A supplier to builders of packing lines needs a ceiling-hung, four-axis delta pick-and-place robot. The builders mount it over their own conveyors and add their own control cabinet and gripper. It picks wrapped goods from a moving belt, turns them and sets them into boxes. It runs round the clock in dry halls without wash-down, so joints above the belt must need no routine greasing.

When power fails, the arms must hold where they stand, and the robot must restart without a homing run. After an emergency stop, a fitter must be able to free each arm by hand.

The motor lead and the signal lead must unplug from the robot, with their sockets at least 200 mm apart. The motor lead arrives inside the frame's opening; the signal lead arrives over the frame's beams, which stand 280 mm above the mounting face.

| Target | Value |
|---|---|
| Working zone | 1100 mm diameter, over at least 220 mm of height |
| Payload | 3 kg, accelerated at up to 4 g |
| Tool turning | 360° each way, 1800°/s, 7 N m lasting |
| Repeatability | 0.2 mm |
| Mass | at most 90 kg |
| Fixed body with its drives | within a 1100 mm circle, at most 400 mm above the mounting face |
| Frame | three M16 at 120° on a 560 mm circle; 400 mm opening in the middle |
| Tool interface | ISO 9409-1-31.5-4-M5 |
| Motor supply | 220 V, 3.75 kW in all |
| Volume | 150 a year |
| Cost to make, without cabinet | at most €6,000 |

## Design

**1. What 4 g at the rim asks.** Platform, lower shaft and rod ends come to about 2.1 kg, so 5.1 kg moves with the payload. At 4 g that is 5.1 × 39 = 200 N, plus 50 N of weight. The hard case is the lower rim. The payload hangs below the platform's joints and loads the two rods of a pair unevenly, so I estimate 650 N in the worst single rod there, and 860 N in a stop on the brakes. Both are still to be tested.

**2. Links that reach the rim.** I set the working zone 250 mm high, with the platform's joints 690 to 940 mm below the shoulders. The shoulders lie 190 mm from the centre and the platform's joints 52 mm. At the lower rim the far joint is √(688² + 940²) = 1165 mm from its shoulder. Arms of 340 and forearms of 900 mm span 1240. Forearms of 750 mm would span 1090, short of the 1141 mm that a 220 mm zone needs below the same upper edge; a higher zone would lay the rods flatter. The arms then swing from 36° up to 93° down; I allow 40° and 95°.

**3. Keeping the fourth motor off the platform.** A motor on the platform would need no shaft. It would add 3.4 kg with its reducer and save about 0.8, so 7.7 kg would move, and decision 4 shows that the shoulders cannot drive that. The motor therefore stands in the base and turns the tool through a telescopic shaft with a cardan joint at each end. At the upper rim the shaft leans atan(550/611) = 42°, within the joints' 45°.

**4. Shoulder drives.** A 1 kW, 3000 rpm servo on a 31:1 planetary reducer gives 580°/s and 3.2 × 31 × 0.94 = 93 N m lasting, with a 250 N m peak.
- At the lower rim I estimate 550 N as the net force of a rod pair, whose uneven load lets one rod carry more, on a 0.24 m lever, or 132 N m.
- Arm and rotor add 0.43 kg m² × 160 rad/s² = 69 N m. The sum is about 200 N m.
- With the motor on the platform it would be 132 × 7.7/5.1 + 69 = 268 N m, over the peak.

The reducer's lasting rating is 140 N m, so its maker must confirm the short peaks. Its taper roller bearings carry the arm, which needs no others. Strain-wave gears would have less play, but the cost aim decides for catalogue planetaries.

**5. A pinwheel base.** Each drive runs along its shoulder axis to 429 mm from the arm's middle. Set as a pinwheel, all three stay within 2 × √(232² + 429²) = 975 mm. Upright motors would need a bevel stage each, with more cost and play. The base is one A356 sand casting: a hollow triangle whose sides run on into the drive lugs. Milling it from solid would start with a disc of 618 × 243 mm, nearly 200 kg, for a part of about 17 kg. A die would not pay at 150 a year.

**6. Forearms that stay light and stiff.** Each is a carbon-fibre tube, 16 × 13 mm, with 200 GPa along it. It buckles at π² × 200,000 × 1815 / 900² = 4.4 kN, five times the worst load. The same tube in aluminium would buckle at 1.5 kN and weigh 135 g instead of 80.

**7. Ball joints without grease.** Steel 20 mm balls run dry in acetal cups, at up to asin(550/900) = 38° of skew. A spring near each end of a rod pair pulls both cups onto their balls with 7.5 N/mm × 15.4 mm = 116 N, of which about 108 N stay once the rods have bowed. Each cup reaches 1 mm past the ball's centre and its mouth is a cylinder, so a rod load finds no ramp to climb. The springs only keep the cups seated.

**8. A shaft that lengthens and leans.** Two pairs of 12 mm steel tubes slide through each other's collars in PEEK bushes. The zone needs 611 to 1022 mm between the cardans, and the buffers touch at 590 and 1043. Both joints are phased alike, so their speed errors cancel. At the 16 N m peak a needle bearing carries 16 / 0.0312 / cos 42° = 690 N, against a rating of 2600. The 750 W motor and 10:1 reducer give 1800°/s. Its drive, in the builder's cabinet, must be set to hold the tool to 7 N m lasting and 16 N m at peak.

**9. Stops and zeros.** Two polyurethane buffers on steel posts end each arm's swing. They take the 22 J of arm and rotor at full speed, in about 9 mm. The energy of platform and payload isn't in that sum and must be added before the buffers' size is settled. An 8 mm gauge pin through arm and lug sets each shoulder's zero; a 3 mm pin sets the tool's.

**10. Leads, brakes and turn counts.** A drum on the base holds the motor socket 50 mm above the mounting face and the junction board. A riser carries the signal socket to 332 mm, clear of the beams. Brakes of 5 N m hold 5 × 31 = 155 N m at each arm. Three buttons under the base free them one by one. Absolute encoders keep their turn counts from a lithium cell. No robot cable bends in service. The gripper's hose has no way through the tool flange and must hang outside.

**Making**
- Sand casting, A356: base, drum, upper arms. Pockets and the walls of drum and arms are drafted 1 to 1.5°, and only seats, bores and joint faces are machined.
- Milling: motor adapters and slide collars in 6061; yokes and platform in 7075.
- Turning: sockets and elbow bars in 7075, ball studs in 42CrMo4, cups in acetal.
- Sheet: lid and spring stirrups by laser; rubber covers and foam grommets cut flat.
- Buffers are moulded, with one shape for all six places. The riser's head is printed in PA12, which needs no tool.
- Bought: motors, reducers, bearings, carbon tubes, shaft tube, dowels, sockets and plugs.

**Assembly and service**
1. Fit grommets, reducers, covers, adapters and motors to the base.
2. Bolt on the arms, then bond in the stop posts and add the buffers.
3. Lift the fourth drive into the base from below, through its 120 mm bore.
4. Fit drum, board, cell and motor socket; plug in the cables; close the lid with the riser on it.
5. Hang the telescope on its long pin, then the platform on the second.
6. Bond the forearms in a jig 900 mm between balls, lay them on and hook in the springs.
7. Pin and zero all four axes.

The lid lifts aside on a loop of cable, so the cell can be changed. A forearm comes off once its springs are unhooked.

**Check against the brief**

| Target | Verdict |
|---|---|
| Working zone | met: 1100 mm over 250 mm |
| 3 kg at 4 g | to be tested: about 200 of 250 N m, by estimate; for round-the-clock running, the cycle's rms torque must be worked out against the lasting 93 N m |
| Tool turning | met: 360° each way, 1800°/s, 7 N m |
| Repeatability 0.2 mm | not shown: at the 340 mm arm it is 2 arcminutes, and the reducer's play isn't specified; its maker must state it, and a closer reducer be chosen if it is more; then to be tested |
| Mass | to be weighed: 80 kg estimated |
| Fixed body | met: 975 mm circle, 355 mm above the face |
| Frame and tool interfaces | met at bolts and flange; open at the frame's beams, where the builders must still confirm room over each arm, which rises about 55 mm above the mounting face in work and 115 mm at its stop |
| Motor supply | met: 3 × 1000 + 750 W at 220 V |
| Leads | met with a side-entry plug on the motor lead, since only 72 mm stay between its socket and the edge of the frame's opening; sockets about 245 mm apart from edge to edge, signal socket above the beams |
| Arms hold; restart without homing | met: brakes hold 155 N m, over the 132 N m that a rod pair asks even at 4 g, and encoders are backed by a cell |
| Freeing each arm | met, while the cabinet's 24 V is on |
| No routine greasing | not shown yet: dry cups and bushes, greased bearings; cup wear and grease life must be worked out, and life is to be tested |
| 150 a year | met by the choice of processes |
| Cost | not costed; served by planetary reducers, sand castings and catalogue tube; quotes must be summed against €6,000 before release |

**Trade-offs and open points**
- The twin rods wind up by an estimated 1.7° under 7 N m at worst.
- With all three arms far up or down, the telescope ends its travel before the shoulders do. The controller must keep the platform in its zone, since a full-speed runaway would overload the shaft's buffers. This stays open until the builders confirm such a limit.
- A full-speed hit on a shoulder buffer puts about three times the rated torque on the reducer, from arm and rotor alone. Its maker must allow that, or the buffers need more travel.
- The cups do not release in a crash; only the drives' torque limit protects the rods. The crash load is still to be worked out; if the rods can't bear it, they need a release.

design.py (build123d, millimetres) builds the pieces and their assembly, and ends with product, the parts list, where each made piece names the folder of its shop programs. Its other words: bodies: what moves as one, the first standing still; joins: how the copies of a body hold; joints: a tree, each at 0 in the pose drawn; stops: copies that meet at the end of a range; loops: pins that close a linkage; couples: gears, screws, belts and cables; springs: their two ends; cables: drawn only; order: each copy with the way it comes from, and how far; show: about six seconds of the product at work; stands: false if it is held, hung or bolted down; mounted: what a wall, door or bench holds; carries: the load of its use; yearly: how many are made in a year; spec: the ratings, loads, sizes and flows of such a product; drives: what moves each axis; tools: tool points with their payload; tolerances: datums, sizes and fits that matter, by piece. Part 1 of 3:

FILE: design.py
"""Four-axis delta pick-and-place robot, 1100 mm working diameter, 3 kg payload."""

import math
from functools import cache
from types import SimpleNamespace as Sizes

from build123d import *


# ---- Linkage. The platform works in a cylinder 1100 across, from 690 to 940 under the shoulders, and in a cone below it, 300 across at 1090
SHOULDER_R = 190
ARM_LENGTH = 340
ARM_DROOP = 5.4  # degrees under level, as the robot stands
ARM_UP, ARM_DOWN = 40, 95  # degrees from level
FOREARM_LENGTH = 900
PLATFORM_R = 52
BALL_SPAN = 86
SECTOR_ANGLES = (-90, 30, 150)
ELBOW_X = ARM_LENGTH * math.cos(math.radians(ARM_DROOP))
ELBOW_Y = -ARM_LENGTH * math.sin(math.radians(ARM_DROOP))
LEAN = math.degrees(math.asin((SHOULDER_R + ELBOW_X - PLATFORM_R) / FOREARM_LENGTH))
PLATFORM_Z = ELBOW_Y - FOREARM_LENGTH * math.cos(math.radians(LEAN))

# ---- Threads and fits
PITCH = {3: 0.5, 4: 0.7, 5: 0.8, 6: 1, 8: 1.25}
TAP_DRILL = {3: 2.5, 4: 3.3, 5: 4.2, 6: 5, 8: 6.8}
CLEARANCE = {3: 3.4, 4: 4.5, 5: 5.5, 6: 6.6, 8: 9}
CAP_HEAD = {3: 5.5, 4: 7, 5: 8.5, 6: 10, 8: 13}
CAP_KEY = {3: 2.5, 4: 3, 5: 4, 6: 5, 8: 6}
BUTTON_HEAD = {4: (3.8, 2.2, 2.5), 6: (5.25, 3.3, 4)}  # radius, height and key, ISO 7380
SUNK_HEAD = 2.24  # times the thread, ISO 10642
DRILL_POINT = 0.3  # times the diameter, 118 degrees
SLIP, WIDE_SLIP = 0.04, 0.2  # off a spigot's diameter, to 110 and over
BOND = 0.2  # off a bonded spigot's diameter
PIN_PRESS, PIN_SLIP = 0.03, 0.03  # off and on the reamed hole of a bought pin or ground rod that is pressed in, or slips in
LEAD_IN = 0.5
EDGE_BREAK = 0.5  # on the cut edges that a hand or a cable meets
DRUM_THREAD, LID_THREAD, COLLAR_THREAD, MOTOR_THREAD, CAP_THREAD, SPINDLE_THREAD = 13, 12, 9, 16, 7, 15  # depths of blind threads

# ---- Base: z from the shoulder plane; along a shoulder axis from the middle of the arm
SIDE = 100  # centre to the triangle's sides, which run on as the lugs' motor faces
WALL = 10
BELLY_Z = -40
LUG_FACE, LUG_HALF, LUG_CORNER, LUG_EDGE = 30, 73, 8, 3
RAMP_FROM, RAMP_TO, RAMP_BLEND = 85, 120, 20
STRUT_END, STRUT_FLANGE, WEB = 254, 8, 14
POCKET_FROM = {"motor": 128, "arm": 140}
WINDOW_X, WINDOW_Z = (146, 232), (97, 133)
RECESS, RECESS_CORNER, RECESS_FLOOR = 130, 10, 48
COVER_T, COVER_SQUEEZE = 4, 1  # a rubber cover closes each recess
SEAT, SEAT_D = 51, 120  # the reducer's seat
PLATE_Z, PLATE_T, PAD_Z, PAD_R, PAD_X = 151, 15, 170, 46, 255
NOTCH_X, NOTCH_SIDE, NOTCH_CORNER = 240, 24, 10  # the plate is cut back over each arm, which swings on into its upper buffer
LUG_MID = (SIDE + LUG_FACE) / 2
MOUNT_D, MOUNT_PCD = 16.5, 560  # three M16 to the ceiling frame
MOUNT_X = math.sqrt((MOUNT_PCD / 2) ** 2 - LUG_MID**2)
HOLLOW_END = SHOULDER_R - RECESS / 2 - WALL
CABLE_WAY_T, CABLE_WAY_Z, CABLE_WAY_CORNER = (58, 86), (-14, 46), 10  # from each recess into the hollow
GROMMET_T, GROMMET_SQUEEZE, CABLE_T = 6, 1.5, 69  # foam that holds the three cables off the cast edges
POWER_D, ENCODER_D, BRAKE_LEAD_D, ENCODER_LEAD_Y, CABLE_X = 8, 6, 4.5, 18, -56
DOME_R, DOME_Z, DOME_T = 80, -5, 12  # carries the fourth drive
DECK_Z, DECK_D, DECK_BORE, DECK_PCD = -8, 144, 120, 132
NECK_BORE, NECK_D, DRUM_PCD = 150, 198, 166
RIVET_D, RIVET_X, RIVET_Z = 4, (-40, 85), (-10, 97)  # holes for the rating plate
RIVET_DEPTH = 6
FILLET = 4
DRAFT, DRUM_DRAFT, BUFFER_DRAFT = 1.5, 1, 0.6  # degrees on cast and moulded faces that look upright
BUFFER_D, BUFFER_H = 20, 32
# Radius and angle of each buffer's nose about the shoulder, and the way that the arm pushes it, some two degrees past its range.
# At full speed arm and rotor bring 22 J: the nose gives 9 under 9 kN, and the reducer bears three times its rated torque.
BUFFER_PLACES = ((63, 90, 135), (65, -122, 180))
BUFFER_REACH = 12  # its post stands so far behind the nose's centre, which leaves the nose 14 thick
BUFFER_CORE, BUFFER_CORE_AT, BUFFER_CORE_DEPTH, PEG_D, PEG_H = 4, -3, 26, 5, 6  # a core in the nose, and under it the peg that clocks the buffer
POST_D, POST_LENGTH, POST_SEAT, POST_HOLE, POST_BOSS, POST_BOSS_H = 16, 60, 32, 33, 42, 41  # a hardened dowel, bonded in a boss of the lug
ZERO_PIN, ZERO_R = 8, 54  # a gauge pin through arm and lug sets the shoulder's zero, as the robot stands

# ---- Drum, lid and cable riser
DRUM_D, DRUM_H, LID_T, LID_PCD = 193, 78, 4, 162
DRUM_WALL, DRUM_FLOOR, DRUM_SPIGOT, LID_BOSS, LID_HOLE = 5, 7, 3, 16, 40
SLOT_R, SLOT_W, SLOT_ARC = 56, 28, 48  # cable slots in the drum's floor
BOSS_D, BOSS_Z = 9, 13  # under the board, the cell and the earth terminal
SPOT_D, SPOT_Z = 12, 5  # screw seats in the floor
BOARD_D, BOARD_T, BOARD_PCD, BOARD_HOLE = 86, 1.6, 75, 3.2
CELL_R, CELL_D, CELL_LENGTH = 61, 14.5, 50
EARTH_ANGLE, TERMINAL_T, TERMINAL_REACH, TERMINAL_BARREL = 60, 0.8, 15, 5  # the earth wire's ring terminal, on a boss of its own
# The motors' socket, on a pad at the drum's rear: heavy-duty size 10 B, flange 93 x 43, four M4 on 83 x 32
PORT = Sizes(flange=(93, 43), flange_t=4, holes=(83, 32), cutout=(66, 36), corner=5, hood=73, height=29, back=12, pad=97, stock=2.8, thread=10, y=99, z=50)
COLLAR_D, COLLAR_H, COLLAR_EDGE, RISER_D, RISER_TOP = 58, 40, 3, 46, 525
COLLAR_BORE, COLLAR_CUP, COLLAR_PCD, COLLAR_SPIGOT, RISER_BORE = 35, 22, 50, 5, 38  # the spigot lines the lid's hole
BEND_R, BEND_BORE, BEND_SPIGOT, BEND_MOUTH = 26, 34, 22, 26  # the head turns to the rear
RISER_SCREW_DROP = 9
LID_Z = PAD_Z + DRUM_H
RISER_Z = LID_Z + LID_T + COLLAR_H - COLLAR_CUP
RISER_END = RISER_TOP - RISER_D / 2 - BEND_R
# The signal socket, on the head's end wall: MIL-DTL-26482 shell 16, flange 31 square, four screws on 24.6
SIGNAL = Sizes(flange=31, flange_t=2, holes=24.6, shell=25.4, height=13, back=10, cutout=26, wall=11, pilot=2.2)

# ---- Bought drives: catalogue outsides
MOTOR = Sizes(frame=120, notch=39, edge=6, flange=12, pilot=110, pcd=145, screw=8, shaft=22, shaft_out=55, front=30, rear=140, length=183,
              cap_d=84, cap_h=36, cap_edge=3, bore=108, gap=44, stack=60, front_bearing=(25, 52, 15), rear_bearing=(20, 47, 14), encoder=(48, 27))
WRIST = Sizes(frame=80, notch=26, edge=4, flange=8, pilot=70, pcd=90, screw=6, shaft=19, shaft_out=30, front=20, rear=70, length=82,
              cap_d=62, cap_h=18, cap_edge=2, bore=70, gap=42, stack=32, front_bearing=(20, 42, 12), rear_bearing=(12, 28, 8), encoder=(35, 14))
GEAR = Sizes(output=63, recess=31.5, output_pcd=50, pilot=90, flange_d=118, flange_at=30, flange_t=8, pcd=109, body=92, length=115,
             bearing=(50, 72, 15), bearing_at=(15, 62), ring=76, suns=(14.6, 19), stage_at=((34, 58), (82, 96)), spigot=56, rear_pcd=72,
             input_bearing=(20, 42, 12), input_at=101, clamp_at=151, clamp_d=48, clamp_w=18, clamp_offset=17, clamp_screw=6, motor_at=189)
WRIST_GEAR = Sizes(ratio=10, output=40, recess=20, output_pcd=31.5, pilot=64, flange_d=86, flange_at=20, flange_t=4, pcd=79, body=64, length=80,
                   bearing=(35, 47, 7), bearing_at=(11, 33), ring=54, suns=(6,), stage_at=((20, 31),), adapter_at=52, spigot=44, rear_pcd=54,
                   input_bearing=(25, 37, 7), input_at=43, clamp_at=66, clamp_d=38, clamp_w=12, clamp_offset=13.5, clamp_screw=4, motor_at=80)
OUTPUT_FACE = SEAT - GEAR.flange_at
BRAKE_D, BRAKE_AT, DISC_D, DISC_AT, DISC_T = 92, 156, 72, 160, 3
POWER_AT, BRAKE_PLUG_AT, BRAKE_PLUG_Y = 128, 160, 32  # sockets on the motor's inner side
OUTLET = (48, 12)  # the fourth motor's lead outlets
LEAD_PLUG_D, LEAD_PLUG_LENGTH, LEAD_PLUG_AT = 16, 36, (52, 12, -18)  # on its power lead, in a slot of the drum's floor

# ---- Motor adapter
NECK_AF, NECK_H, NECK_CUT = 90, 27, 24
BLOCK, BLOCK_CUT = 128, 14
BLOCK_H = GEAR.motor_at - GEAR.length - NECK_H
ADAPTER_POCKET, ADAPTER_FLOOR, ADAPTER_PILOT_H = 88, 30, 6
ACCESS_AT = GEAR.clamp_at - GEAR.length
ADAPTER_AT = OUTPUT_FACE + GEAR.length
MOTOR_AT = ADAPTER_AT + NECK_H + BLOCK_H

# ---- Upper arm: x along it, y up, z along the shoulder axis
ARM_W, ARM_EDGE, BAR_D = 38, 3, 20
ARM_TOP, WAIST, WAIST_X, BELLY_X = 33, 22, 70, 250  # the waist clears the lower buffer
NOSE_R, TIP_R = 72, 14
HUB_D, HUB_BLEND, HUB_POCKET, HUB_WEB, HUB_SPIGOT, HUB_BORE = 80, 2, 66, 14, 4, 20
ROOM_X, PRINT_X, PRINT_D = (64, 300), (110, 275), 20  # the core and its two prints in the underside
ARM_WALL, BAR_PIN, BAR_PIN_LENGTH = 4.5, 4, 28
# The spigot centres the arm, and a diamond pin only clocks it. The pin is pressed into the hub's web on the bench, flush with the pocket's floor
# and with its lands square to the radius; its head slips into the reducer's H7 hole.
OUTPUT_DOWEL, DOWEL_HEAD, DOWEL_LAND, DOWEL_RELIEF = 6, 6, 1.5, 30  # diameter, the head's length, its lands' width, and degrees of relief

# ---- Ball joints and forearms
BALL_D, STUD_SHOULDER, STUD_STAND = 20, 13, 12
BALL_FLAT, BALL_NECK, COVE_R, STUD_LENGTH, STUD_KEY, STUD_KEY_DEPTH, RELIEF_D, RELIEF_W = 9, 9, 1, 19, 5, 5, 6.4, 3
STUD_SEAT = BALL_SPAN / 2 - STUD_STAND
# The cup reaches past the ball's equator, and its mouth is a cylinder: a rod's load bears square on its wall at any skew, and has no ramp to climb.
# A rod carries 650 N with 3 kg at 4 g at the workspace's edge, and 860 N in a stop on the brakes; the springs only keep the cups seated.
LINER_D, LINER_FROM, LINER_TO, BALL_PLAY, LINER_PRESS = 23, -1, 9, 0.14, 0.08  # pressed in, the liner keeps 0.06 of its play
LINER_RELIEF, LINER_FLOOR, LINER_BACK, LINER_LEAD_IN = 11.8, 10.2, 12, 0.3  # its closed back stands through the socket's lip, to be pushed out by
HEAD_R, HEAD_W, ROD_OFFSET, LIP_HOLE = 14, 12, 4.5, 15
CUP_CHEEK = LINER_FROM - ROD_OFFSET  # from the rod's axis
SOCKET_NECK, SHANK_D, SOCKET_LENGTH, TUBE_D = 14, 17, 85, 16
NECK_END, CHEEK_END, SHANK_FROM = 20, 22, 30
HEAD_BLEND = 8  # the ring runs smoothly into the neck, where each pull on the rod bends it
SOCKET_SPIGOT, SOCKET_BORE, SOCKET_BORE_DEPTH, TUBE_BORE = 25, 9, 50, 13
SPRING_AT, SPRING_D = 48, 13
SPRING_PIN, SPRING_PIN_LENGTH, FLATS, FLAT_LENGTH, FLAT_RUNOUT = 4, 26, 11, 14, 5
ROLLER_D, ROLLER_FLANGE, ROLLER_FLANGE_T, ROLLER_LENGTH, ROLLER_BORE = 7, 10, 3.5, 7.5, 4.2  # the bore passes the pin's ridges
STIRRUP_T, STIRRUP_W, STIRRUP_REACH, STIRRUP_GAP, STIRRUP_BEND, STIRRUP_EYE = 2, 12, 17, 18.6, 2, 7.25
HOOK_WAIST, HOOK_NOTCH, HOOK_IN = 7, 3, 2.7  # the spring's hook lies in two notches, round the middle of the stirrup's web
SPRING_WIRE, SPRING_COILS, SPRING_FREE = 2, 14, 46  # 7.5 N/mm over 15.4: 108 N stay once the rods have bowed and the rollers' play is out
SPRING_LENGTH = BALL_SPAN - 2 * (STIRRUP_REACH - STIRRUP_T - HOOK_IN)

# ---- Fourth axis
DRIVE_PLATE_D, DRIVE_PLATE_T, DRIVE_PLATE_SPIGOT, DRIVE_PLATE_THREAD = 143, 10, 6, 10
BUTTON_R, BUTTON_ANGLES = 52, (70, 90, 110)  # the brakes are released from below, up in the dome, where the other hand holds the arm
BUTTON_THREAD, BUTTON_PITCH, BUTTON_BODY, BUTTON_TAG = 8, 0.75, 18, 4
WRIST_FACE = DECK_Z + DRIVE_PLATE_SPIGOT - WRIST_GEAR.flange_at
# Pin and block: hardened dowels, pressed into the cross, run in needle bearings; 16 N m put 700 N on each, which is rated 2600.
CROSS, CROSS_T, CROSS_CUT = 20, 14, 3
CARDAN_PIN, LONG_PIN, SHORT_PIN, SHORT_PIN_FROM, CROSS_PRESS = 6, 40, 18, 3.2, 0.02  # the long pin passes between the two short ones
NEEDLE_D, NEEDLE_PRESS, NEEDLE_PLAY = 10, 0.03, 0.01  # HK0609: the cup closes by its press, and then keeps this play
THRUST_BORE, THRUST_D, THRUST_T, BUSH_LEAD_IN = 6.2, 13, 1, 0.3  # the washer bears on the ear, round the cup
EAR_GAP, EAR_T, EAR_W, YOKE_REACH = 22.2, 9, 15, 20  # the end play of a cross lets it shift, but not turn
YOKE_W, YOKE_T, YOKE_FACE = 30, 17, 27
DRIVE_YOKE_D, DRIVE_YOKE_T, DRIVE_YOKE_PILOT, DRIVE_YOKE_BORE, DRIVE_YOKE_SINK = 44, 9, 3, 9, 5
ROD_D, ROD_R, ROD_BOSS = 12, 22, 10
ROD_LENGTH = 530
# Each rod stands in a blind seat of its yoke and of its collar, bonded and pinned.
ROD_BORE, ROD_SEAT, ROD_PIN, ROD_PIN_LENGTH, ROD_PIN_HOLE, ROD_PIN_PROUD = 8, 15, 4, 18, 4.2, 0.5
ROD_TURN = 21  # a rod pair against its yoke's pins: the same yoke at both ends phases the two joints alike, and sets the pairs twice this apart
SHAFT_TURN = 65
SLIDE_H, SLIDE_BLEND = 22, 4
# The collar is slit at each bush: a pinch screw closes the bush on its rod until it just drags, and takes up its wear.
SLIDE_BUSH, SLIDE_PLAY, SLIDE_FLANGE, SLIDE_FLANGE_T, SLIDE_BARB, SLIDE_GAP, SLIDE_END_PLAY = 14, 0.03, 17, 1, 14.7, 2.5, 0.1
PINCH_R, PINCH_SEAT, PINCH_SINK_D, PINCH_LUG, PINCH_CORNER, PINCH_SLIT = 32.5, 5, 6, (73, 14), 2, 1
# With all three arms far up or far down the telescope ends its travel before the shoulders do, so its lower collar carries a buffer on each side.
# The blend at a pocket's floor centres the buffer, and leaves it room to bulge while it gives 9.
SHAFT_BUFFER_D, SHAFT_BUFFER_H, SHAFT_BUFFER_BLEND, INNER_POCKET, OUTER_POCKET = 20, 25, 3, 7, 11
UPPER_CARDAN_Z = WRIST_FACE - DRIVE_YOKE_T - YOKE_REACH

# ---- Platform: z from the plane of its balls
LOBE_W, LOBE_END, PLATFORM_T, PLATFORM_BLEND = 48, 63, 22, 8
HUB_LOW, PLATFORM_HUB_D, HUB_EDGE = -21, 42, 2
LIGHT_X, LIGHT_SIZE = 35, (13, 36)  # lightening slots
SPINDLE_BEARING, BEARING_LIP, LIP_T, SPACER_H = (25, 37, 7), 33.5, 2, 5  # 6805
INNER_RING_D, OUTER_RING_BORE = 28.8, 33.2
INNER_SPACER_D, SPACER_PLAY = 28.5, 0.1  # the two spacers are ground to height together
CAP_D, CAP_T, CAP_PCD, CAP_POCKET, CAP_GAP = 52, 3, 44, 53, 0.2  # it clamps the outer rings, clear of the pocket's floor
BEARING_LOW = HUB_LOW + LIP_T
BEARING_TOP = BEARING_LOW + 2 * SPINDLE_BEARING[2] + SPACER_H
SPINDLE_HEAD_D, SPINDLE_HEAD_Z, SPINDLE_HEAD_T = 44, 4, 4
CARDAN_RISE = SPINDLE_HEAD_Z + SPINDLE_HEAD_T + YOKE_REACH
FLANGE_D, FLANGE_T, FLANGE_Z = 44, 10, -32
FLANGE_RIM, FLANGE_RIM_H, FLANGE_RECESS, FLANGE_RECESS_H, FLANGE_PCD, FLANGE_DOWEL = 40, 6, 20, 4, 31.5, 5  # ISO 9409-1-31.5-4-M5
FLANGE_THREAD, FLANGE_DOWEL_DEPTH = 7.5, 7
# Two M5 at 7 kN each draw the flange's hub against the bearings' inner rings, which then carry 22 N m by friction; a fitted dowel keeps the zero.
FLANGE_PILOT, FLANGE_PILOT_H, CLAMP_GAP = 20, 3, 0.3  # the spindle ends short of the hub
FLANGE_SCREW_R, FLANGE_SINK_D, FLANGE_SINK = 5, 9, 5.5  # sunk below the recess, which stays free for the tool's spigot
DRIVE_DOWEL, DRIVE_DOWEL_LENGTH, DRIVE_DOWEL_R, DRIVE_DOWEL_DEPTH = 4, 16, 6.5, 8
TOOL_ZERO_PIN, TOOL_ZERO_R, TOOL_ZERO_ANGLE = 3, 19.5, 60  # a gauge pin through the spindle's head and the cap sets the fourth axis's zero, as it stands

BOTTOM = (Align.CENTER, Align.CENTER, Align.MIN)
TOP = (Align.CENTER, Align.CENTER, Align.MAX)


def polar(r, angle):
    return r * math.cos(math.radians(angle)), r * math.sin(math.radians(angle))


def circle_of(pcd, count, first=0):
    return [polar(pcd / 2, first + k * 360 / count) for k in range(count)]


def turned(point, angle):
    """A point of the plan, turned about the centre."""
    return polar(math.hypot(*point), math.degrees(math.atan2(point[1], point[0])) + angle)


def half_section(*points):
    """A section through (radius, z) points, to revolve about Z."""
    with BuildSketch(Plane.XZ) as section:
        Polygon(*points, align=None)
    return section.sketch


def clipped_square(size, cut):
    """The corners of a square with its corners cut off at 45 degrees."""
    return [turned(p, a) for a in (0, 90, 180, 270) for p in ((size / 2, size / 2 - cut), (size / 2 - cut, size / 2))]


def drilled_depth(d, thread):
    return thread + 3 * PITCH[d]


@cache
def drilled(d, depth):
    """A blind hole, down from z = 0, with the drill's point."""
    with BuildPart() as hole:
        revolve(half_section((0, 0), (d / 2, 0), (d / 2, -depth), (0, -depth - DRILL_POINT * d)), Axis.Z)
    return hole.part


@cache
def tapped(d, thread):
    """A blind tapped hole, down from z = 0."""
    with BuildPart() as hole:
        add(drilled(TAP_DRILL[d], drilled_depth(d, thread)))
        Cylinder(d / 2, thread, align=TOP)
    return hole.part


@cache
def bore(d, depth, both=False):
    """A fitting bore, down from z = 0, with a lead-in at its mouth or at both ends."""
    r, far = d / 2, LEAD_IN if both else 0
    foot = [(r, far - depth), (r + far, -depth)] if both else [(r, -depth)]
    with BuildPart() as hole:
        revolve(half_section((0, 0), (r + LEAD_IN, 0), (r, -LEAD_IN), *foot, (0, -depth)), Axis.Z)
    return hole.part


def ring(inside, outside, height, z=0):
    with BuildPart() as part:
        with BuildSketch(Plane.XY.offset(z)):
            Circle(outside / 2)
            Circle(inside / 2, mode=Mode.SUBTRACT)
        extrude(amount=height)
    return part.part


# ======== Base


def shoulder_plane(along):
    """Square to a shoulder axis, so far toward its motor: x outward, y up."""
    return Plane(origin=(SHOULDER_R, -along, 0), x_dir=(1, 0, 0), z_dir=(0, -1, 0))


def side_meets(side, along):
    """How far out the next side of a triangle crosses a plane that lies so far along a shoulder axis."""
    return (side + along / 2) / math.cos(math.radians(30))


def pinwheel(*points):
    return [turned(p, a) for a in (0, 120, 240) for p in points]


def plate_outline():
    with BuildSketch() as outline:
        Polygon(*pinwheel((PAD_X, -LUG_MID)), align=None)
        offset(amount=PAD_R)
    return outline.sketch


def notch_outline(grown=0):
    with BuildSketch() as outline:
        with Locations((NOTCH_X - grown, -NOTCH_SIDE - grown)):
            RectangleRounded(2 * PAD_R, 2 * PAD_R, NOTCH_CORNER + grown, align=Align.MIN)
    return outline.sketch


@cache
def plate_notch():
    """The notch in the plate's edge over one arm, drafted like that edge."""
    with BuildPart() as notch:
        with BuildSketch(Plane.XY.offset(PLATE_Z)):
            add(notch_outline())
        extrude(amount=2 * PLATE_T, taper=-DRAFT)
    return notch.part


@cache
def base_lug():
    end = SHOULDER_R + LUG_HALF
    with BuildPart() as lug:
        with BuildSketch(Plane.XZ.offset(LUG_FACE)) as side:
            Polygon((RAMP_FROM - RAMP_BLEND, BELLY_Z), (RAMP_FROM, BELLY_Z), (RAMP_TO, -LUG_HALF), (end, -LUG_HALF), (end, LUG_HALF),
                    (RAMP_FROM - RAMP_BLEND, LUG_HALF), align=None)
            fillet(side.vertices().group_by(Axis.X)[-1], LUG_CORNER)
            fillet(side.vertices().filter_by_position(Axis.X, RAMP_FROM - 1, RAMP_TO + 1), RAMP_BLEND)
        extrude(amount=SIDE - LUG_FACE)
        fillet(lug.faces().filter_by(Plane.XZ).edges().filter_by_position(Axis.X, RAMP_FROM - RAMP_BLEND + 1, end), LUG_EDGE)
    return lug.part


@cache
def base_hollow():
    """The room inside the triangle, round the dome and down into the lugs' roots."""
    inner = SIDE - WALL
    with BuildPart() as hollow:
        with BuildSketch(Plane.XY.offset(BELLY_Z + WALL)) as plan:
            Polygon(*pinwheel((HOLLOW_END, -inner), (HOLLOW_END, 2 * inner - HOLLOW_END * math.sqrt(3))), align=None)
            fillet(plan.vertices(), 2 * FILLET)
        extrude(amount=PLATE_Z - BELLY_Z - WALL)
        fillet(hollow.edges().group_by(Axis.Z)[0] + hollow.edges().group_by(Axis.Z)[-1], FILLET)
        with Locations((0, 0, DOME_Z + DOME_T)):
            Cylinder(DOME_R + DOME_T, LUG_HALF, align=TOP, mode=Mode.SUBTRACT)
    return hollow.part


def cast_pocket(plane, width, height, corner, depth):
    """A drafted pocket with a round foot, sunk behind a plane."""
    with BuildPart() as pocket:
        with BuildSketch(plane):
            RectangleRounded(width, height, corner)
        extrude(amount=-depth, taper=DRAFT)
        fillet(pocket.faces().sort_by(Axis(plane.origin, plane.z_dir))[0].edges(), FILLET - 1)
    return pocket.part


BUFFER_SEATS = [Pos(*polar(r, angle)) * Rot(0, 0, push) for r, angle, push in BUFFER_PLACES]
POST_HOLES, PEG_HOLES = ([tuple((seat * Pos(x, 0)).position)[:2] for seat in BUFFER_SEATS] for x in (BUFFER_REACH, BUFFER_CORE_AT))


def post_boss():
    """From the lug's face inward; it draws toward the arm from the strut's web, and toward the motor from the recess's floor."""
    r, slope, floor, web = POST_BOSS / 2, math.tan(math.radians(DRAFT)), RECESS_FLOOR - LUG_FACE, LUG_MID - WEB / 2 - LUG_FACE
    with BuildPart() as boss:
        revolve(half_section((0, 0), (r - floor * slope, 0), (r, floor), (r, web), (r - (POST_BOSS_H - web) * slope, POST_BOSS_H), (0, POST_BOSS_H)), Axis.Z)
    return boss.part


@cache
def lug_pockets():
    """What is cast hollow in one lug: the reducer's recess, the cable way, and the strut's two pockets with their window; a boss stays round each stop post."""
    low, high, end = LUG_HALF + 1, PLATE_Z - FILLET - 1, STRUT_END - STRUT_FLANGE
    with BuildPart() as pockets:
        add(cast_pocket(shoulder_plane(SIDE), RECESS, RECESS, RECESS_CORNER, SIDE - RECESS_FLOOR))
        with Locations(shoulder_plane(SEAT)):
            Cylinder(SEAT_D / 2, SEAT - RECESS_FLOOR, align=TOP, mode=Mode.SUBTRACT)
        for start, along, way in ((POCKET_FROM["motor"], SIDE, -1), (POCKET_FROM["arm"], LUG_FACE, 1)):
            mouth = Plane(origin=((start + end) / 2, -along, (low + high) / 2), x_dir=(1, 0, 0), z_dir=(0, way, 0))
            add(cast_pocket(mouth, end - start, high - low, 6, (SIDE - LUG_FACE - WEB) / 2))
        with BuildSketch(Plane.XZ.offset(LUG_MID)):
            with Locations((sum(WINDOW_X) / 2, sum(WINDOW_Z) / 2)):
                RectangleRounded(WINDOW_X[1] - WINDOW_X[0], WINDOW_Z[1] - WINDOW_Z[0], 8)
        extrude(amount=WEB, both=True)
        with BuildSketch(Plane.YZ.offset(HOLLOW_END + WALL / 2)):
            with Locations((-sum(CABLE_WAY_T) / 2, sum(CABLE_WAY_Z) / 2)):
                RectangleRounded(CABLE_WAY_T[1] - CABLE_WAY_T[0], CABLE_WAY_Z[1] - CABLE_WAY_Z[0], CABLE_WAY_CORNER)
        extrude(amount=WALL, both=True)
        with Locations(*[shoulder_plane(LUG_FACE).location * Pos(x, y) for x, y in POST_HOLES]):
            add(post_boss(), mode=Mode.SUBTRACT)
    return pockets.part


@cache
def base_casting():
    """The base with its cast hollows, before the holes go in."""
    with BuildPart() as base:
        with BuildSketch(Plane.XY.offset(BELLY_Z)) as plan:
            Polygon(*pinwheel((STRUT_END, -SIDE), (STRUT_END, -LUG_FACE), (side_meets(SIDE, LUG_FACE), -LUG_FACE)), align=None)
            fillet(plan.vertices(), FILLET + 1)
        extrude(amount=PLATE_Z - BELLY_Z)
        with BuildSketch(Plane.XY.offset(PLATE_Z)):
            add(plate_outline())
        extrude(amount=PLATE_T, taper=DRAFT)
        fillet(base.faces().filter_by(Plane.XY).filter_by_position(Axis.Z, PLATE_Z - 1, PLATE_Z + 1)[0].inner_wires()[0].edges(), FILLET)
        with BuildSketch(Plane.XY.offset(PLATE_Z + PLATE_T)):
            Circle(NECK_D / 2)
            with Locations(*pinwheel((PAD_X, -LUG_MID))):
                Circle(PAD_R - 1)
        extrude(amount=PAD_Z - PLATE_Z - PLATE_T, taper=DRAFT)
        fillet(base.edges().filter_by(GeomType.CIRCLE).filter_by(lambda edge: abs(edge.radius - NECK_D / 2) < 0.01).sort_by(Axis.Z)[0], 3)
        with PolarLocations(0, 3):
            add(base_lug())
            add(lug_pockets(), mode=Mode.SUBTRACT)
            add(plate_notch(), mode=Mode.SUBTRACT)
        add(base_hollow(), mode=Mode.SUBTRACT)
        revolve(half_section((0, -LUG_HALF), (DOME_R, -LUG_HALF), (DOME_R, BELLY_Z), (DOME_R - 1, DOME_Z - 3), (DOME_R - 4, DOME_Z), (DECK_D / 2 + 3, DOME_Z),
                             (DECK_D / 2, DECK_Z), (0, DECK_Z)), Axis.Z, mode=Mode.SUBTRACT)
    return base.part


REDUCER_HOLES = circle_of(GEAR.pcd, 8, 22.5)
MOUNT_HOLES = pinwheel((MOUNT_X, -LUG_MID))
DRUM_HOLES = circle_of(DRUM_PCD, 6)
DECK_HOLES = circle_of(DECK_PCD, 6, 30)
RIVET_HOLES = [(x, z) for x in RIVET_X for z in RIVET_Z]
PAD_TAPER = (PAD_Z - PLATE_Z - PLATE_T) * math.tan(math.radians(DRAFT))
NOTCH_TAPER = (PAD_Z - PLATE_Z) * math.tan(math.radians(DRAFT))
TOP_SEATS = [(0, 0, NECK_D / 2 - PAD_TAPER), *[(x, y, PAD_R - 1 - PAD_TAPER) for x, y in pinwheel((PAD_X, -LUG_MID))]]  # the drum's seat and the three pads


def rim_break(r):
    """What a chamfer takes off the rim of a round seat on z = 0."""
    with BuildPart() as chip:
        revolve(half_section((r - 2 * EDGE_BREAK, EDGE_BREAK), (r + EDGE_BREAK, -2 * EDGE_BREAK), (r + EDGE_BREAK, EDGE_BREAK)), Axis.Z)
    return chip.part


def notch_break():
    """What a chamfer takes off a pad where the notch passes it."""
    with BuildPart() as chip:
        with BuildSketch(Plane.XY.offset(PAD_Z - 2 * EDGE_BREAK)):
            add(notch_outline(NOTCH_TAPER - EDGE_BREAK))
        extrude(amount=3 * EDGE_BREAK, taper=-45)
    return chip.part


def make_base():
    with BuildPart() as base:
        add(base_casting())
        for x, y, r in TOP_SEATS:
            with Locations((x, y, PAD_Z)):
                add(rim_break(r), mode=Mode.SUBTRACT)
        with PolarLocations(0, 3):
            add(notch_break(), mode=Mode.SUBTRACT)
        for angle in (0, 120, 240):
            with Locations(Rot(0, 0, angle) * shoulder_plane(SEAT).location):
                Cylinder(SEAT_D / 2, POST_BOSS_H, align=BOTTOM, mode=Mode.SUBTRACT)
                add(bore(GEAR.pilot, SEAT - LUG_FACE), mode=Mode.SUBTRACT)
                with Locations(*REDUCER_HOLES):
                    Cylinder(5 / 2, SEAT - LUG_FACE, align=TOP, mode=Mode.SUBTRACT)
                with Locations((ZERO_R, 0)):
                    Cylinder(ZERO_PIN / 2, SEAT - LUG_FACE, align=TOP, mode=Mode.SUBTRACT)
            with Locations(Rot(0, 0, angle) * shoulder_plane(LUG_FACE).location):
                with Locations(*POST_HOLES):
                    add(drilled(POST_D, POST_HOLE), rotation=(180, 0, 0), mode=Mode.SUBTRACT)
                    add(bore(POST_D + BOND, POST_HOLE), rotation=(180, 0, 0), mode=Mode.SUBTRACT)
                with Locations(*PEG_HOLES):
                    add(drilled(PEG_D + BOND, PEG_H + 1), rotation=(180, 0, 0), mode=Mode.SUBTRACT)
        with Locations((0, 0, PAD_Z)):
            add(bore(NECK_BORE, PAD_Z - PLATE_Z), mode=Mode.SUBTRACT)
            with Locations(*DRUM_HOLES):
                add(tapped(6, DRUM_THREAD), mode=Mode.SUBTRACT)
            with Locations(*MOUNT_HOLES):
                add(bore(MOUNT_D, PAD_Z - PLATE_Z, both=True), mode=Mode.SUBTRACT)
        with Locations((0, 0, DECK_Z)):
            add(bore(DECK_BORE, DOME_Z + DOME_T - DECK_Z), rotation=(180, 0, 0), mode=Mode.SUBTRACT)
            with Locations(*DECK_HOLES):
                Cylinder(5 / 2, DOME_Z + DOME_T - DECK_Z, align=BOTTOM, mode=Mode.SUBTRACT)
        with Locations(Rot(0, 0, 120) * Plane.XZ.offset(SIDE).location):
            with Locations(*RIVET_HOLES):
                add(drilled(RIVET_D, RIVET_DEPTH), mode=Mode.SUBTRACT)
    return base.part


MOTOR_LEADS = ((0, POWER_D), (ENCODER_LEAD_Y, ENCODER_D), (BRAKE_PLUG_Y, BRAKE_LEAD_D))
GROMMET_HOLES = [(CABLE_T + 1, y, d) for y, d in MOTOR_LEADS]
COVER_HOLES = [(0, 0, GEAR.body - COVER_SQUEEZE), *[(CABLE_X, y, d) for y, d in MOTOR_LEADS]]
COVER_SIZE, COVER_CORNER = RECESS + COVER_SQUEEZE, RECESS_CORNER + COVER_SQUEEZE / 2
GROMMET_BOX = (CABLE_WAY_T[0] - GROMMET_SQUEEZE, CABLE_WAY_Z[0] - GROMMET_SQUEEZE, CABLE_WAY_T[1] + GROMMET_SQUEEZE, CABLE_WAY_Z[1] + GROMMET_SQUEEZE)


def make_cable_grommet():
    """x along the shoulder axis, y up."""
    x0, y0, x1, y1 = GROMMET_BOX
    with BuildPart() as grommet:
        with BuildSketch():
            with Locations(((x0 + x1) / 2, (y0 + y1) / 2)):
                RectangleRounded(x1 - x0, y1 - y0, CABLE_WAY_CORNER + GROMMET_SQUEEZE)
            for x, y, d in GROMMET_HOLES:  # a knife slit opens each hole to the edge; it has no width and is left off
                with Locations((x, y)):
                    Circle(d / 2, mode=Mode.SUBTRACT)
        extrude(amount=GROMMET_T)
    return grommet.part


def make_recess_cover():
    """Closes a lug's recess round the reducer and the three cables, which go in by knife slits as in the grommet."""
    with BuildPart() as cover:
        with BuildSketch():
            RectangleRounded(COVER_SIZE, COVER_SIZE, COVER_CORNER)
            for x, y, d in COVER_HOLES:
                with Locations((x, y)):
                    Circle(d / 2, mode=Mode.SUBTRACT)
        extrude(amount=COVER_T)
    return cover.part


# ======== Drum, lid and riser

LID_HOLES = circle_of(LID_PCD, 6)
FLOOR_HOLES = circle_of(DRUM_PCD, 6, 30)
BOARD_HOLES = circle_of(BOARD_PCD, 3, 60)
CELL_HOLE, EARTH_HOLE = polar(CELL_R, 180), polar(CELL_R, EARTH_ANGLE)
COLLAR_HOLES = circle_of(COLLAR_PCD, 4, 45)
PORT_HOLES = [(x * PORT.holes[0] / 2, y * PORT.holes[1] / 2) for x in (-1, 1) for y in (-1, 1)]
PORT_FACE = Plane(origin=(0, PORT.y, PORT.z), x_dir=(-1, 0, 0), z_dir=(0, 1, 0))
PORT_DEPTH = PORT.y - DRUM_D / 2 + 3 * DRUM_WALL
SIGNAL_HOLES = circle_of(SIGNAL.holes * math.sqrt(2), 4, 45)
SIGNAL_FACE = Plane(origin=(0, BEND_R + BEND_MOUTH, BEND_R), x_dir=(-1, 0, 0), z_dir=(0, 1, 0))
DRUM_FOOT, DRUM_RIM = ((DRUM_D + way * DRUM_H * math.tan(math.radians(DRUM_DRAFT))) / 2 for way in (-1, 1))


def drum_room():
    """The drum's inside, with a rib under each of the lid's screws."""
    with BuildPart() as room:
        with BuildSketch(Plane.XY.offset(DRUM_H)) as plan:
            Circle(DRUM_RIM - DRUM_WALL)
            with PolarLocations(LID_PCD / 2 + LID_BOSS / 2, 6):
                SlotOverall(2 * LID_BOSS, LID_BOSS, mode=Mode.SUBTRACT)
            fillet(plan.vertices().filter_by(lambda corner: math.hypot(corner.X, corner.Y) > DRUM_RIM - DRUM_WALL - 0.1), FILLET)
        extrude(amount=DRUM_FLOOR - DRUM_H, taper=DRUM_DRAFT)
        fillet(room.edges().group_by(Axis.Z)[0], 2)
    return room.part


def drum_bosses(above=0):
    with BuildPart() as bosses:
        with BuildSketch(Plane.XY.offset(DRUM_FLOOR)):
            with Locations(*BOARD_HOLES, CELL_HOLE, EARTH_HOLE):
                Circle(BOSS_D / 2)
        extrude(amount=BOSS_Z - DRUM_FLOOR + above, taper=DRAFT)
        with Locations((0, 0, DRUM_FLOOR)):
            Cylinder(NECK_BORE / 2 - 1, 1, align=TOP)
        fillet(bosses.faces().filter_by(Plane.XY).sort_by(Axis.Z)[1].inner_wires().edges(), 2)
    return bosses.part


def drum_body(spare=0):
    """With the pad under the motors' socket, which runs from rim to foot, so that it draws from the sand."""
    radius = DRUM_RIM + spare * math.tan(math.radians(DRUM_DRAFT))
    with BuildPart() as body:
        with BuildSketch(Plane.XY.offset(DRUM_H + spare)) as plan:
            Circle(radius)
            RectangleRounded(PORT.pad + 2 * FILLET, PORT.y + PORT.stock, 2 * FILLET, align=(Align.CENTER, Align.MIN))
            fillet(plan.vertices().filter_by(lambda corner: corner.Y > 1 and abs(math.hypot(corner.X, corner.Y) - radius) < 0.01), FILLET)
        extrude(amount=-DRUM_H - 2 * spare, taper=DRUM_DRAFT)
    return body.part


def drum_shell():
    """With its rim, foot and socket pad machined."""
    with BuildPart() as shell:
        add(drum_body())
        split(bisect_by=PORT_FACE, keep=Keep.BOTTOM)
        add(drum_room(), mode=Mode.SUBTRACT)
    return shell.part


def cable_slot(angle):
    with BuildSketch() as slot:
        SlotArc(Edge.make_circle(SLOT_R, start_angle=angle - SLOT_ARC / 2, end_angle=angle + SLOT_ARC / 2), SLOT_W)
    return slot.sketch


def make_drum():
    """z = 0 is the face that sits on the base."""
    with BuildPart() as drum:
        add(drum_shell())
        chamfer(drum.edges().group_by(Axis.Z)[0] + drum.edges().group_by(Axis.Z)[-1], EDGE_BREAK)
        Cylinder((NECK_BORE - WIDE_SLIP) / 2, DRUM_SPIGOT, align=TOP)
        chamfer(drum.edges().sort_by(Axis.Z)[0], LEAD_IN)
        add(drum_bosses())
        for angle in (0, 120, 240):
            extrude(cable_slot(angle), BOSS_Z, both=True, mode=Mode.SUBTRACT)
        chamfer(drum.faces().sort_by(Axis.Z)[0].inner_wires().edges(), EDGE_BREAK)
        with Locations(*[(x, y, DRUM_H) for x, y in LID_HOLES]):
            add(tapped(6, LID_THREAD), mode=Mode.SUBTRACT)
        with Locations(*[(x, y, DRUM_FLOOR) for x, y in FLOOR_HOLES]):
            CounterBoreHole(CLEARANCE[6] / 2, SPOT_D / 2, DRUM_FLOOR - SPOT_Z, DRUM_FLOOR)
        with Locations(*[(x, y, BOSS_Z) for x, y in (*BOARD_HOLES, CELL_HOLE)]):
            Hole(3 / 2, BOSS_Z + DRUM_SPIGOT)
        with Locations((*EARTH_HOLE, BOSS_Z)):
            Hole(4 / 2, BOSS_Z + DRUM_SPIGOT)
        with BuildSketch(PORT_FACE):
            RectangleRounded(*PORT.cutout, PORT.corner)
        extrude(amount=-PORT_DEPTH, mode=Mode.SUBTRACT)
        chamfer(drum.faces().filter_by(PORT_FACE).sort_by(Axis.Y)[-1].inner_wires().edges(), EDGE_BREAK)
        with Locations(*[PORT_FACE.location * Pos(x, y) for x, y in PORT_HOLES]):
            add(tapped(4, PORT.thread), mode=Mode.SUBTRACT)
    return drum.part


def make_lid():
    with BuildPart() as lid:
        with BuildSketch():
            Circle(DRUM_D / 2 + 0.5)
            Circle(LID_HOLE / 2, mode=Mode.SUBTRACT)
            for places, d in ((LID_HOLES, CLEARANCE[6]), (COLLAR_HOLES, CLEARANCE[4])):
                with Locations(*places):
                    Circle(d / 2, mode=Mode.SUBTRACT)
        extrude(amount=LID_T)
    return lid.part


def make_riser_collar():
    r, cup, spigot = COLLAR_D / 2, (RISER_D + BOND) / 2, LID_HOLE / 2 - 0.25
    with BuildPart() as collar:
        revolve(half_section((COLLAR_BORE / 2 + 1, -COLLAR_SPIGOT), (spigot, -COLLAR_SPIGOT), (spigot, 0), (r - 1, 0), (r, 1), (r, COLLAR_H - COLLAR_EDGE),
                             (r - COLLAR_EDGE, COLLAR_H), (cup + LEAD_IN, COLLAR_H), (cup, COLLAR_H - LEAD_IN), (cup, COLLAR_H - COLLAR_CUP),
                             (COLLAR_BORE / 2, COLLAR_H - COLLAR_CUP), (COLLAR_BORE / 2, 1 - COLLAR_SPIGOT)), Axis.Z)
        with Locations(*COLLAR_HOLES):
            add(tapped(4, COLLAR_THREAD), rotation=(180, 0, 0), mode=Mode.SUBTRACT)
    return collar.part


def make_riser_tube():
    length = RISER_END - RISER_Z
    with BuildPart() as tube:
        add(ring(RISER_BORE, RISER_D, length))
        with Locations(Plane.XZ.offset(RISER_D / 2).location * Pos(0, length - RISER_SCREW_DROP)):
            Cylinder(4 / 2, 6, align=TOP, mode=Mode.SUBTRACT)
    return tube.part


def make_riser_head():
    """A bend to the rear, on a spigot; z = 0 is the tube's end."""
    with BuildPart() as head:
        with BuildLine(Plane.YZ) as way:
            JernArc((0, 0), (0, 1), BEND_R, -90)
            Line((BEND_R, BEND_R), (BEND_R + BEND_MOUTH, BEND_R))
        with BuildSketch():
            Circle(RISER_D / 2)
            Circle(BEND_BORE / 2, mode=Mode.SUBTRACT)
        sweep(path=way.line)
        add(ring(BEND_BORE, RISER_BORE - 2 * BOND, BEND_SPIGOT, -BEND_SPIGOT))
        with Locations(Plane.XZ.offset(RISER_BORE / 2).location * Pos(0, -RISER_SCREW_DROP)):
            Cylinder(CLEARANCE[4] / 2, 5, align=TOP, mode=Mode.SUBTRACT)
        with BuildSketch(SIGNAL_FACE):
            Circle(BEND_BORE / 2 + 1)
            Circle(SIGNAL.cutout / 2, mode=Mode.SUBTRACT)
        extrude(amount=-SIGNAL.wall)
        with Locations(*[SIGNAL_FACE.location * Pos(x, y) for x, y in SIGNAL_HOLES]):
            Cylinder(SIGNAL.pilot / 2, SIGNAL.wall - 2, align=TOP, mode=Mode.SUBTRACT)
    return head.part


def make_robot_socket():
    """Round socket with 26 pins and a key, on a square flange; z = 0 is the flange's seat."""
    with BuildPart() as socket:
        with BuildSketch():
            RectangleRounded(SIGNAL.flange, SIGNAL.flange, 3)
            with Locations(*SIGNAL_HOLES):
                Circle(3.2 / 2, mode=Mode.SUBTRACT)
        extrude(amount=SIGNAL.flange_t)
        with Locations((0, 0, SIGNAL.height)):
            Cylinder(SIGNAL.shell / 2, SIGNAL.height + SIGNAL.back, align=TOP)
            Cylinder(SIGNAL.shell / 2 - 2, 10, align=TOP, mode=Mode.SUBTRACT)
            with Locations((0, SIGNAL.shell / 2 - 2)):
                Box(2, 2, 10, align=TOP)
            with Locations(*[(x, y, -10) for x, y in [(0, 0), *circle_of(9.5, 9), *circle_of(16.5, 16)]]):
                Cylinder(0.5, 6, align=BOTTOM)
    return socket.part


def make_power_socket():
    """Oblong socket with 18 pins, and the pegs that the plug's lever locks on; z = 0 is the flange's seat."""
    insert = [size - 2 for size in PORT.cutout]
    with BuildPart() as socket:
        with BuildSketch():
            RectangleRounded(*PORT.flange, PORT.corner)
            with Locations(*PORT_HOLES):
                Circle(CLEARANCE[4] / 2, mode=Mode.SUBTRACT)
        extrude(amount=PORT.flange_t)
        with BuildSketch():
            RectangleRounded(PORT.hood, PORT.flange[1] - 2, PORT.corner)
        extrude(amount=PORT.height)
        with BuildSketch():
            RectangleRounded(*insert, PORT.corner)
        extrude(amount=-PORT.back)
        with BuildSketch(Plane.XY.offset(PORT.height)):
            RectangleRounded(*insert, PORT.corner)
            with GridLocations(8, 8, 6, 3):
                Circle(2.5 / 2, mode=Mode.SUBTRACT)
        extrude(amount=-12, mode=Mode.SUBTRACT)
        with Locations(*[Plane.XZ.location * Pos(x, PORT.height - 9) for x in (-14, 14)]):
            Cylinder(3, PORT.flange[1] + 8)
    return socket.part


def make_junction_board():
    with BuildPart() as board:
        with BuildSketch():
            Circle(BOARD_D / 2)
            with Locations(*BOARD_HOLES):
                Circle(BOARD_HOLE / 2, mode=Mode.SUBTRACT)
        extrude(amount=BOARD_T)
    return board.part


CELL_RISE = 7 + CELL_D / 2


def make_cell_clip():
    with BuildPart() as clip:
        with BuildSketch(Plane.XZ):
            with Locations((0, CELL_RISE)):
                Circle(CELL_D / 2 + 1.5)
            Rectangle(11, CELL_RISE, align=(Align.CENTER, Align.MIN))
            with Locations((0, CELL_RISE)):
                Circle(CELL_D / 2, mode=Mode.SUBTRACT)
                Rectangle(CELL_D - 1.2, CELL_D, align=(Align.CENTER, Align.MIN), mode=Mode.SUBTRACT)
        extrude(amount=8, both=True)
        with Locations((0, 0, CELL_RISE)):
            CounterBoreHole(CLEARANCE[3] / 2, 3.2, CELL_RISE - 3, CELL_RISE)
    return clip.part


def make_cell():
    with BuildPart() as cell:
        Cylinder(CELL_D / 2, CELL_LENGTH)
        chamfer(cell.edges().filter_by(GeomType.CIRCLE), 0.5)
    return cell.part


def make_earth_terminal():
    with BuildPart() as terminal:
        with BuildSketch():
            Circle(4)
            Rectangle(TERMINAL_BARREL - 1, TERMINAL_REACH, align=(Align.CENTER, Align.MIN))
            Circle(4.3 / 2, mode=Mode.SUBTRACT)
        extrude(amount=TERMINAL_T)
        with Locations(Plane.XZ.offset(-TERMINAL_REACH).location * Pos(0, TERMINAL_BARREL / 2 + 0.1)):
            Cylinder(TERMINAL_BARREL / 2, 8, align=BOTTOM)
    return terminal.part


def make_button():
    with BuildPart() as button:
        revolve(half_section((0, -BUTTON_BODY), (BUTTON_THREAD / 2, -BUTTON_BODY), (BUTTON_THREAD / 2, 0), (5.5, 0), (5.5, 1.5), (5, 2), (3, 2), (3, 4), (0, 4)), Axis.Z)
        with Locations((-1.5, 0, -BUTTON_BODY), (1.5, 0, -BUTTON_BODY)):
            Box(0.6, 2, BUTTON_TAG, align=TOP)
    return button.part


def make_lead_plug():
    return ring(POWER_D, LEAD_PLUG_D, LEAD_PLUG_LENGTH)


# ======== Servo motors: z from the flange face toward the encoder


def motor_section(m, ribbed=False):
    with BuildSketch() as section:
        Rectangle(m.frame, m.frame)
        with GridLocations(m.frame + 2 * m.notch, m.frame + 2 * m.notch, 2, 2):
            RectangleRounded(m.frame, m.frame, m.screw, mode=Mode.SUBTRACT)
        fillet(section.vertices().filter_by(lambda corner: max(abs(corner.X), abs(corner.Y)) > m.frame / 2 - 0.1), m.edge)
        if ribbed:
            with PolarLocations(m.frame / 2, 4):
                with GridLocations(1, m.frame / 12, 1, 6):
                    Rectangle(1.2, 2, mode=Mode.SUBTRACT)
    return section.sketch

def motor_front(m):
    shaft, outside, width = m.front_bearing
    with BuildPart() as shield:
        with BuildSketch():
            Polygon(*clipped_square(m.frame, m.screw / 2), align=None)
            with Locations(*circle_of(m.pcd, 4, 45)):
                Circle(CLEARANCE[m.screw] / 2, mode=Mode.SUBTRACT)
        extrude(amount=m.flange)
        extrude(motor_section(m), m.front)
        Cylinder((m.pilot - SLIP) / 2, 3, align=TOP)
        revolve(half_section((0, -3), (shaft / 2 + 0.5, -3), (shaft / 2 + 0.5, 2), (outside / 2, 2), (outside / 2, width + 4), (m.bore / 2 - 2, width + 4),
                             (m.bore / 2 - 2, m.front), (0, m.front)), Axis.Z, mode=Mode.SUBTRACT)
    return shield.part


def motor_housing(m):
    with BuildPart() as housing:
        extrude(motor_section(m, ribbed=True).moved(Pos(0, 0, m.front)), m.rear - m.front)
        Cylinder(m.bore / 2, m.rear, align=BOTTOM, mode=Mode.SUBTRACT)
        if m is MOTOR:
            with Locations(Plane.YZ.offset(-m.frame / 2 + 1).location * Pos(0, POWER_AT)):
                Box(28, 22, 3, align=TOP)
                Cylinder(8, 9, align=TOP)
        else:
            with Locations(*[(OUTLET[0] - 2, side * OUTLET[1], m.rear) for side in (-1, 1)]):
                Box(14, 12, 16, align=TOP)
    return housing.part


def motor_rear(m):
    with BuildPart() as shield:
        extrude(motor_section(m).moved(Pos(0, 0, m.rear)), m.length - m.rear)
        Cylinder(m.rear_bearing[1] / 2, m.rear + m.rear_bearing[2], align=BOTTOM, mode=Mode.SUBTRACT)
        Cylinder(m.rear_bearing[0] / 2 + 1, m.length, align=BOTTOM, mode=Mode.SUBTRACT)
        if m is MOTOR:
            with Locations((0, 0, m.rear + m.rear_bearing[2])):
                Cylinder(m.rear_bearing[1] / 2 - 3, 4, align=BOTTOM, mode=Mode.SUBTRACT)
            with Locations((0, 0, BRAKE_AT)):
                Cylinder(BRAKE_D / 2 + 2, m.length - 4 - BRAKE_AT, align=BOTTOM, mode=Mode.SUBTRACT)
            with Locations(Plane.YZ.offset(2 - m.frame / 2).location * Pos(BRAKE_PLUG_Y, BRAKE_PLUG_AT)):
                Cylinder(4, 8, align=TOP)
            with BuildSketch(Plane.XY.offset(m.length)):
                with GridLocations(m.frame - 16, 2 * m.notch - 16, 2, 2):
                    Circle(4)
                    RegularPolygon(CAP_KEY[5] / 2, 6, major_radius=False, mode=Mode.SUBTRACT)
            extrude(amount=3)
    return shield.part


def motor_cap(m):
    with BuildPart() as cap:
        with BuildSketch(Plane.XY.offset(m.length)):
            Circle(m.cap_d / 2)
            if m is MOTOR:
                with Locations((m.cap_d / 4, 0)):
                    RectangleRounded(m.cap_d / 2 - 6, m.cap_d - 10, 4)
        extrude(amount=m.cap_h)
        fillet(cap.edges().group_by(Axis.Z)[-1], m.cap_edge)
        with Locations((0, 0, m.length)):
            Cylinder(m.cap_d / 2 - 3, m.cap_h - 2.5, align=BOTTOM, mode=Mode.SUBTRACT)
        if m is MOTOR:
            with Locations(Plane.YZ.offset(3 - m.cap_d / 2).location * Pos(0, m.length + m.cap_h / 2)):
                Box(24, 24, 13, align=TOP)
                Cylinder(6, 19, align=TOP)
    return cap.part


def motor_stator(m):
    middle = (m.front + m.rear) / 2
    turn = min(15, (m.rear - m.front - m.stack) / 2 - 1)
    with BuildPart() as stator:
        add(ring(m.gap + 1.5, m.bore, m.stack, middle - m.stack / 2))
        add(ring(m.gap + 6, m.bore - 8, m.stack + 2 * turn, middle - m.stack / 2 - turn))
    return stator.part


def motor_rotor(m):
    front, rear, middle = m.front_bearing[0] / 2, m.rear_bearing[0] / 2, (m.front + m.rear) / 2
    with BuildPart() as rotor:
        revolve(half_section((0, -m.shaft_out), (m.shaft / 2 - 1, -m.shaft_out), (m.shaft / 2, 1 - m.shaft_out), (m.shaft / 2, -3), (front, -3),
                             (front, 2 + m.front_bearing[2]), (front + 2, 2 + m.front_bearing[2]), (front + 2, middle - m.stack / 2),
                             (m.gap / 2, middle - m.stack / 2), (m.gap / 2, middle + m.stack / 2), (rear + 2, middle + m.stack / 2), (rear + 2, m.rear),
                             (rear, m.rear), (rear, m.length - 2), (4, m.length - 2), (4, m.length + m.encoder[1] - 4), (0, m.length + m.encoder[1] - 4)), Axis.Z)
        if m is MOTOR:
            with Locations((0, 0, DISC_AT)):
                Cylinder(DISC_D / 2, DISC_T, align=BOTTOM)
    return rotor.part


def motor_encoder(m):
    with BuildPart() as encoder:
        with Locations((0, 0, m.length)):
            Cylinder(m.encoder[0] / 2, m.encoder[1], align=BOTTOM)
            Cylinder(4.2, m.encoder[1] - 3, align=BOTTOM, mode=Mode.SUBTRACT)
    return encoder.part


def race(sizes):
    """A rolling bearing inside a bought drive."""
    inside, outside, width = sizes
    step = (outside - inside) / 6
    with BuildPart() as bearing:
        add(ring(inside + 0.06, outside, width))
        for z in (0, width - 0.5):
            add(ring(inside + 2 * step, outside - 2 * step, 0.5, z), mode=Mode.SUBTRACT)
    return bearing.part


def make_motor_brake():
    """Coil body, armature and end plate, round the rotor's friction disc."""
    with BuildPart() as brake:
        add(ring(30, BRAKE_D, MOTOR.length - 4 - BRAKE_AT, BRAKE_AT))
        add(ring(20, DISC_D + 2, DISC_T + 0.4, DISC_AT - 0.2), mode=Mode.SUBTRACT)
    return brake.part


def angled_plug(thread, d, stand, nose):
    """A keyed right-angle plug: its coupling nut stands on z = 0, its cable leaves along -y."""
    with BuildPart() as plug:
        Cylinder(d / 2, stand + d / 2 - 2, align=BOTTOM)
        chamfer(plug.edges().sort_by(Axis.Z)[-1], 2)
        with Locations(Plane.XZ.location * Pos(0, stand)):
            Cylinder(d / 2 - 3, nose, align=BOTTOM)
        Cylinder(thread / 2, 6, align=BOTTOM, mode=Mode.SUBTRACT)
    return plug.part


POWER_PLUG, BRAKE_PLUG, ENCODER_PLUG = (16, 22, 13, 26), (8, 14, 11, 16), (12, 19, 15, 22)



OUTPUT_HOLES = circle_of(GEAR.output_pcd, 8)
REAR_HOLES = circle_of(GEAR.rear_pcd, 4, 45)
WRIST_OUTPUT_HOLES = circle_of(WRIST_GEAR.output_pcd, 8, 22.5)
YOKE_HOLES = [(x, y) for x, y in WRIST_OUTPUT_HOLES if abs(x) < EAR_GAP / 2]
WRIST_FLANGE_HOLES = circle_of(WRIST_GEAR.pcd, 8, 22.5)
WRIST_REAR_HOLES = circle_of(WRIST_GEAR.rear_pcd, 4)
WRIST_MOTOR_HOLES = circle_of(WRIST.pcd, 4, 45)
PLATE_HOLES = circle_of(DECK_PCD, 6)
BUTTON_PLACES = [polar(BUTTON_R, angle) for angle in BUTTON_ANGLES]


def planets(g, stage):
    """Three planets between a stage's sun and the ring."""
    sun, (start, end) = g.suns[stage], g.stage_at[stage]
    with BuildPart() as wheels:
        with BuildSketch(Plane.XY.offset(start)):
            with PolarLocations((g.ring + sun) / 4, 3):
                Circle((g.ring - sun) / 4 - 0.2)
        extrude(amount=end - start)
    return wheels.part


def reducer_output(g):
    (first, second), (journal, _, width), (start, end) = g.bearing_at, g.bearing, g.stage_at[0]
    with BuildPart() as carrier:
        revolve(half_section((0, 5), (g.recess / 2, 5), (g.recess / 2, 0), (g.output / 2, 0), (g.output / 2, first), (journal / 2, first),
                             (journal / 2, start), (0, start)), Axis.Z)
        add(planets(g, 0))
        add(ring(g.suns[0] + 2, journal, second + width - end, end))
    return carrier.part


def reducer_room(g, top):
    """The inside of a reducer's housing, up to its rear wall."""
    (first, second), (_, seat, width), lip = g.bearing_at, g.bearing, g.output / 2 + 5
    return half_section((0, 0), (lip, 0), (lip, first), (seat / 2, first), (seat / 2, first + width), (g.ring / 2, first + width), (g.ring / 2, second),
                        (seat / 2, second), (seat / 2, second + width), (g.ring / 2, second + width), (g.ring / 2, top), (0, top))


def make_reducer_housing():
    g = GEAR
    with BuildPart() as housing:
        revolve(half_section((0, 6), (g.pilot / 2 - 2, 6), (g.pilot / 2 - 2, 19), ((g.pilot - SLIP) / 2, 20), ((g.pilot - SLIP) / 2, g.flange_at),
                             (g.flange_d / 2, g.flange_at), (g.flange_d / 2, g.flange_at + g.flange_t), (g.body / 2, g.flange_at + g.flange_t),
                             (g.body / 2, g.length), ((g.spigot - SLIP) / 2, g.length), ((g.spigot - SLIP) / 2, g.length + 4), (0, g.length + 4)), Axis.Z)
        revolve(reducer_room(g, g.length - 17), Axis.Z, mode=Mode.SUBTRACT)
        Cylinder(g.input_bearing[1] / 2, g.input_at + g.input_bearing[2], align=BOTTOM, mode=Mode.SUBTRACT)
        Hole(g.input_bearing[0] / 2 + 3)
        with Locations(*REDUCER_HOLES):
            Hole(CLEARANCE[5] / 2)
        with Locations(*[(x, y, g.length) for x, y in REAR_HOLES]):
            Cylinder(6 / 2, 13, align=TOP, mode=Mode.SUBTRACT)
    return housing.part


def make_reducer_output():
    with BuildPart() as output:
        add(reducer_output(GEAR))
        with Locations(*OUTPUT_HOLES[1:]):
            Cylinder(6 / 2, 13, align=BOTTOM, mode=Mode.SUBTRACT)
        with Locations(OUTPUT_HOLES[0]):
            Cylinder(OUTPUT_DOWEL / 2, 8, align=BOTTOM, mode=Mode.SUBTRACT)
    return output.part


def make_reducer_stage():
    """The first stage's carrier and planets, with the second stage's sun."""
    g = GEAR
    with BuildPart() as stage:
        with Locations((0, 0, g.stage_at[1][0])):
            Cylinder(g.ring / 2 - 4, 4.5, align=TOP)
            Cylinder(g.suns[0] / 2, g.stage_at[1][0] - g.stage_at[0][0] - 0.5, align=TOP)
        add(planets(g, 1))
    return stage.part


def reducer_input(g, m):
    """The first sun, on the slit hub that clamps the motor's shaft."""
    start, seat, hub, journal = g.stage_at[-1][0] + 0.5, g.input_bearing[0] / 2, m.shaft / 2 + 3, g.input_at + g.input_bearing[2]
    low, top = g.clamp_at - g.clamp_w / 2, g.clamp_at + g.clamp_w / 2
    with BuildPart() as shaft:
        revolve(half_section((0, start), (g.suns[-1] / 2, start), (g.suns[-1] / 2, g.input_at), (seat, g.input_at), (seat, (journal + low) / 2),
                             (hub, (journal + low) / 2), (hub, low), (g.clamp_d / 2, low), (g.clamp_d / 2, top), (0, top)), Axis.Z)
        with Locations((0, 0, top)):
            Cylinder(m.shaft / 2, top - g.motor_at + m.shaft_out + 1, align=TOP, mode=Mode.SUBTRACT)
            Box(1.5, g.clamp_d, g.clamp_w + 6, align=(Align.CENTER, Align.MAX, Align.MAX), mode=Mode.SUBTRACT)
        with Locations(Plane.YZ.location * Pos(-g.clamp_offset, g.clamp_at)):
            Cylinder(g.clamp_screw / 2, g.clamp_d, align=TOP, mode=Mode.SUBTRACT)
            Cylinder(CLEARANCE[g.clamp_screw] / 2, g.clamp_d, align=BOTTOM, mode=Mode.SUBTRACT)
            with Locations((0, 0, g.clamp_screw)):
                Cylinder(CAP_HEAD[g.clamp_screw] / 2 + 0.3, g.clamp_d, align=BOTTOM, mode=Mode.SUBTRACT)
    return shaft.part


def make_reducer_input():
    return reducer_input(GEAR, MOTOR)


def output_seal(g):
    return ring(g.output + 0.06, g.output + 10, g.bearing_at[0] - 7, 6.5)


def make_wrist_reducer_housing():
    g = WRIST_GEAR
    with BuildPart() as housing:
        revolve(half_section((0, 4), ((g.pilot - SLIP) / 2 - 1, 4), ((g.pilot - SLIP) / 2, 5), ((g.pilot - SLIP) / 2, g.flange_at), (g.flange_d / 2, g.flange_at),
                             (g.flange_d / 2, g.flange_at + g.flange_t), (g.body / 2, g.flange_at + g.flange_t), (g.body / 2, g.adapter_at),
                             ((g.spigot - SLIP) / 2, g.adapter_at), ((g.spigot - SLIP) / 2, g.adapter_at + 3), (0, g.adapter_at + 3)), Axis.Z)
        revolve(reducer_room(g, g.input_at - 3), Axis.Z, mode=Mode.SUBTRACT)
        Hole(g.input_bearing[1] / 2)
        with Locations(*[(x, y, g.adapter_at) for x, y in WRIST_REAR_HOLES]):
            Cylinder(4 / 2, 9, align=TOP, mode=Mode.SUBTRACT)
        with Locations(*[(x, y, g.flange_at) for x, y in WRIST_FLANGE_HOLES]):
            Cylinder(CLEARANCE[4] / 2, g.flange_t, align=BOTTOM, mode=Mode.SUBTRACT)
    return housing.part
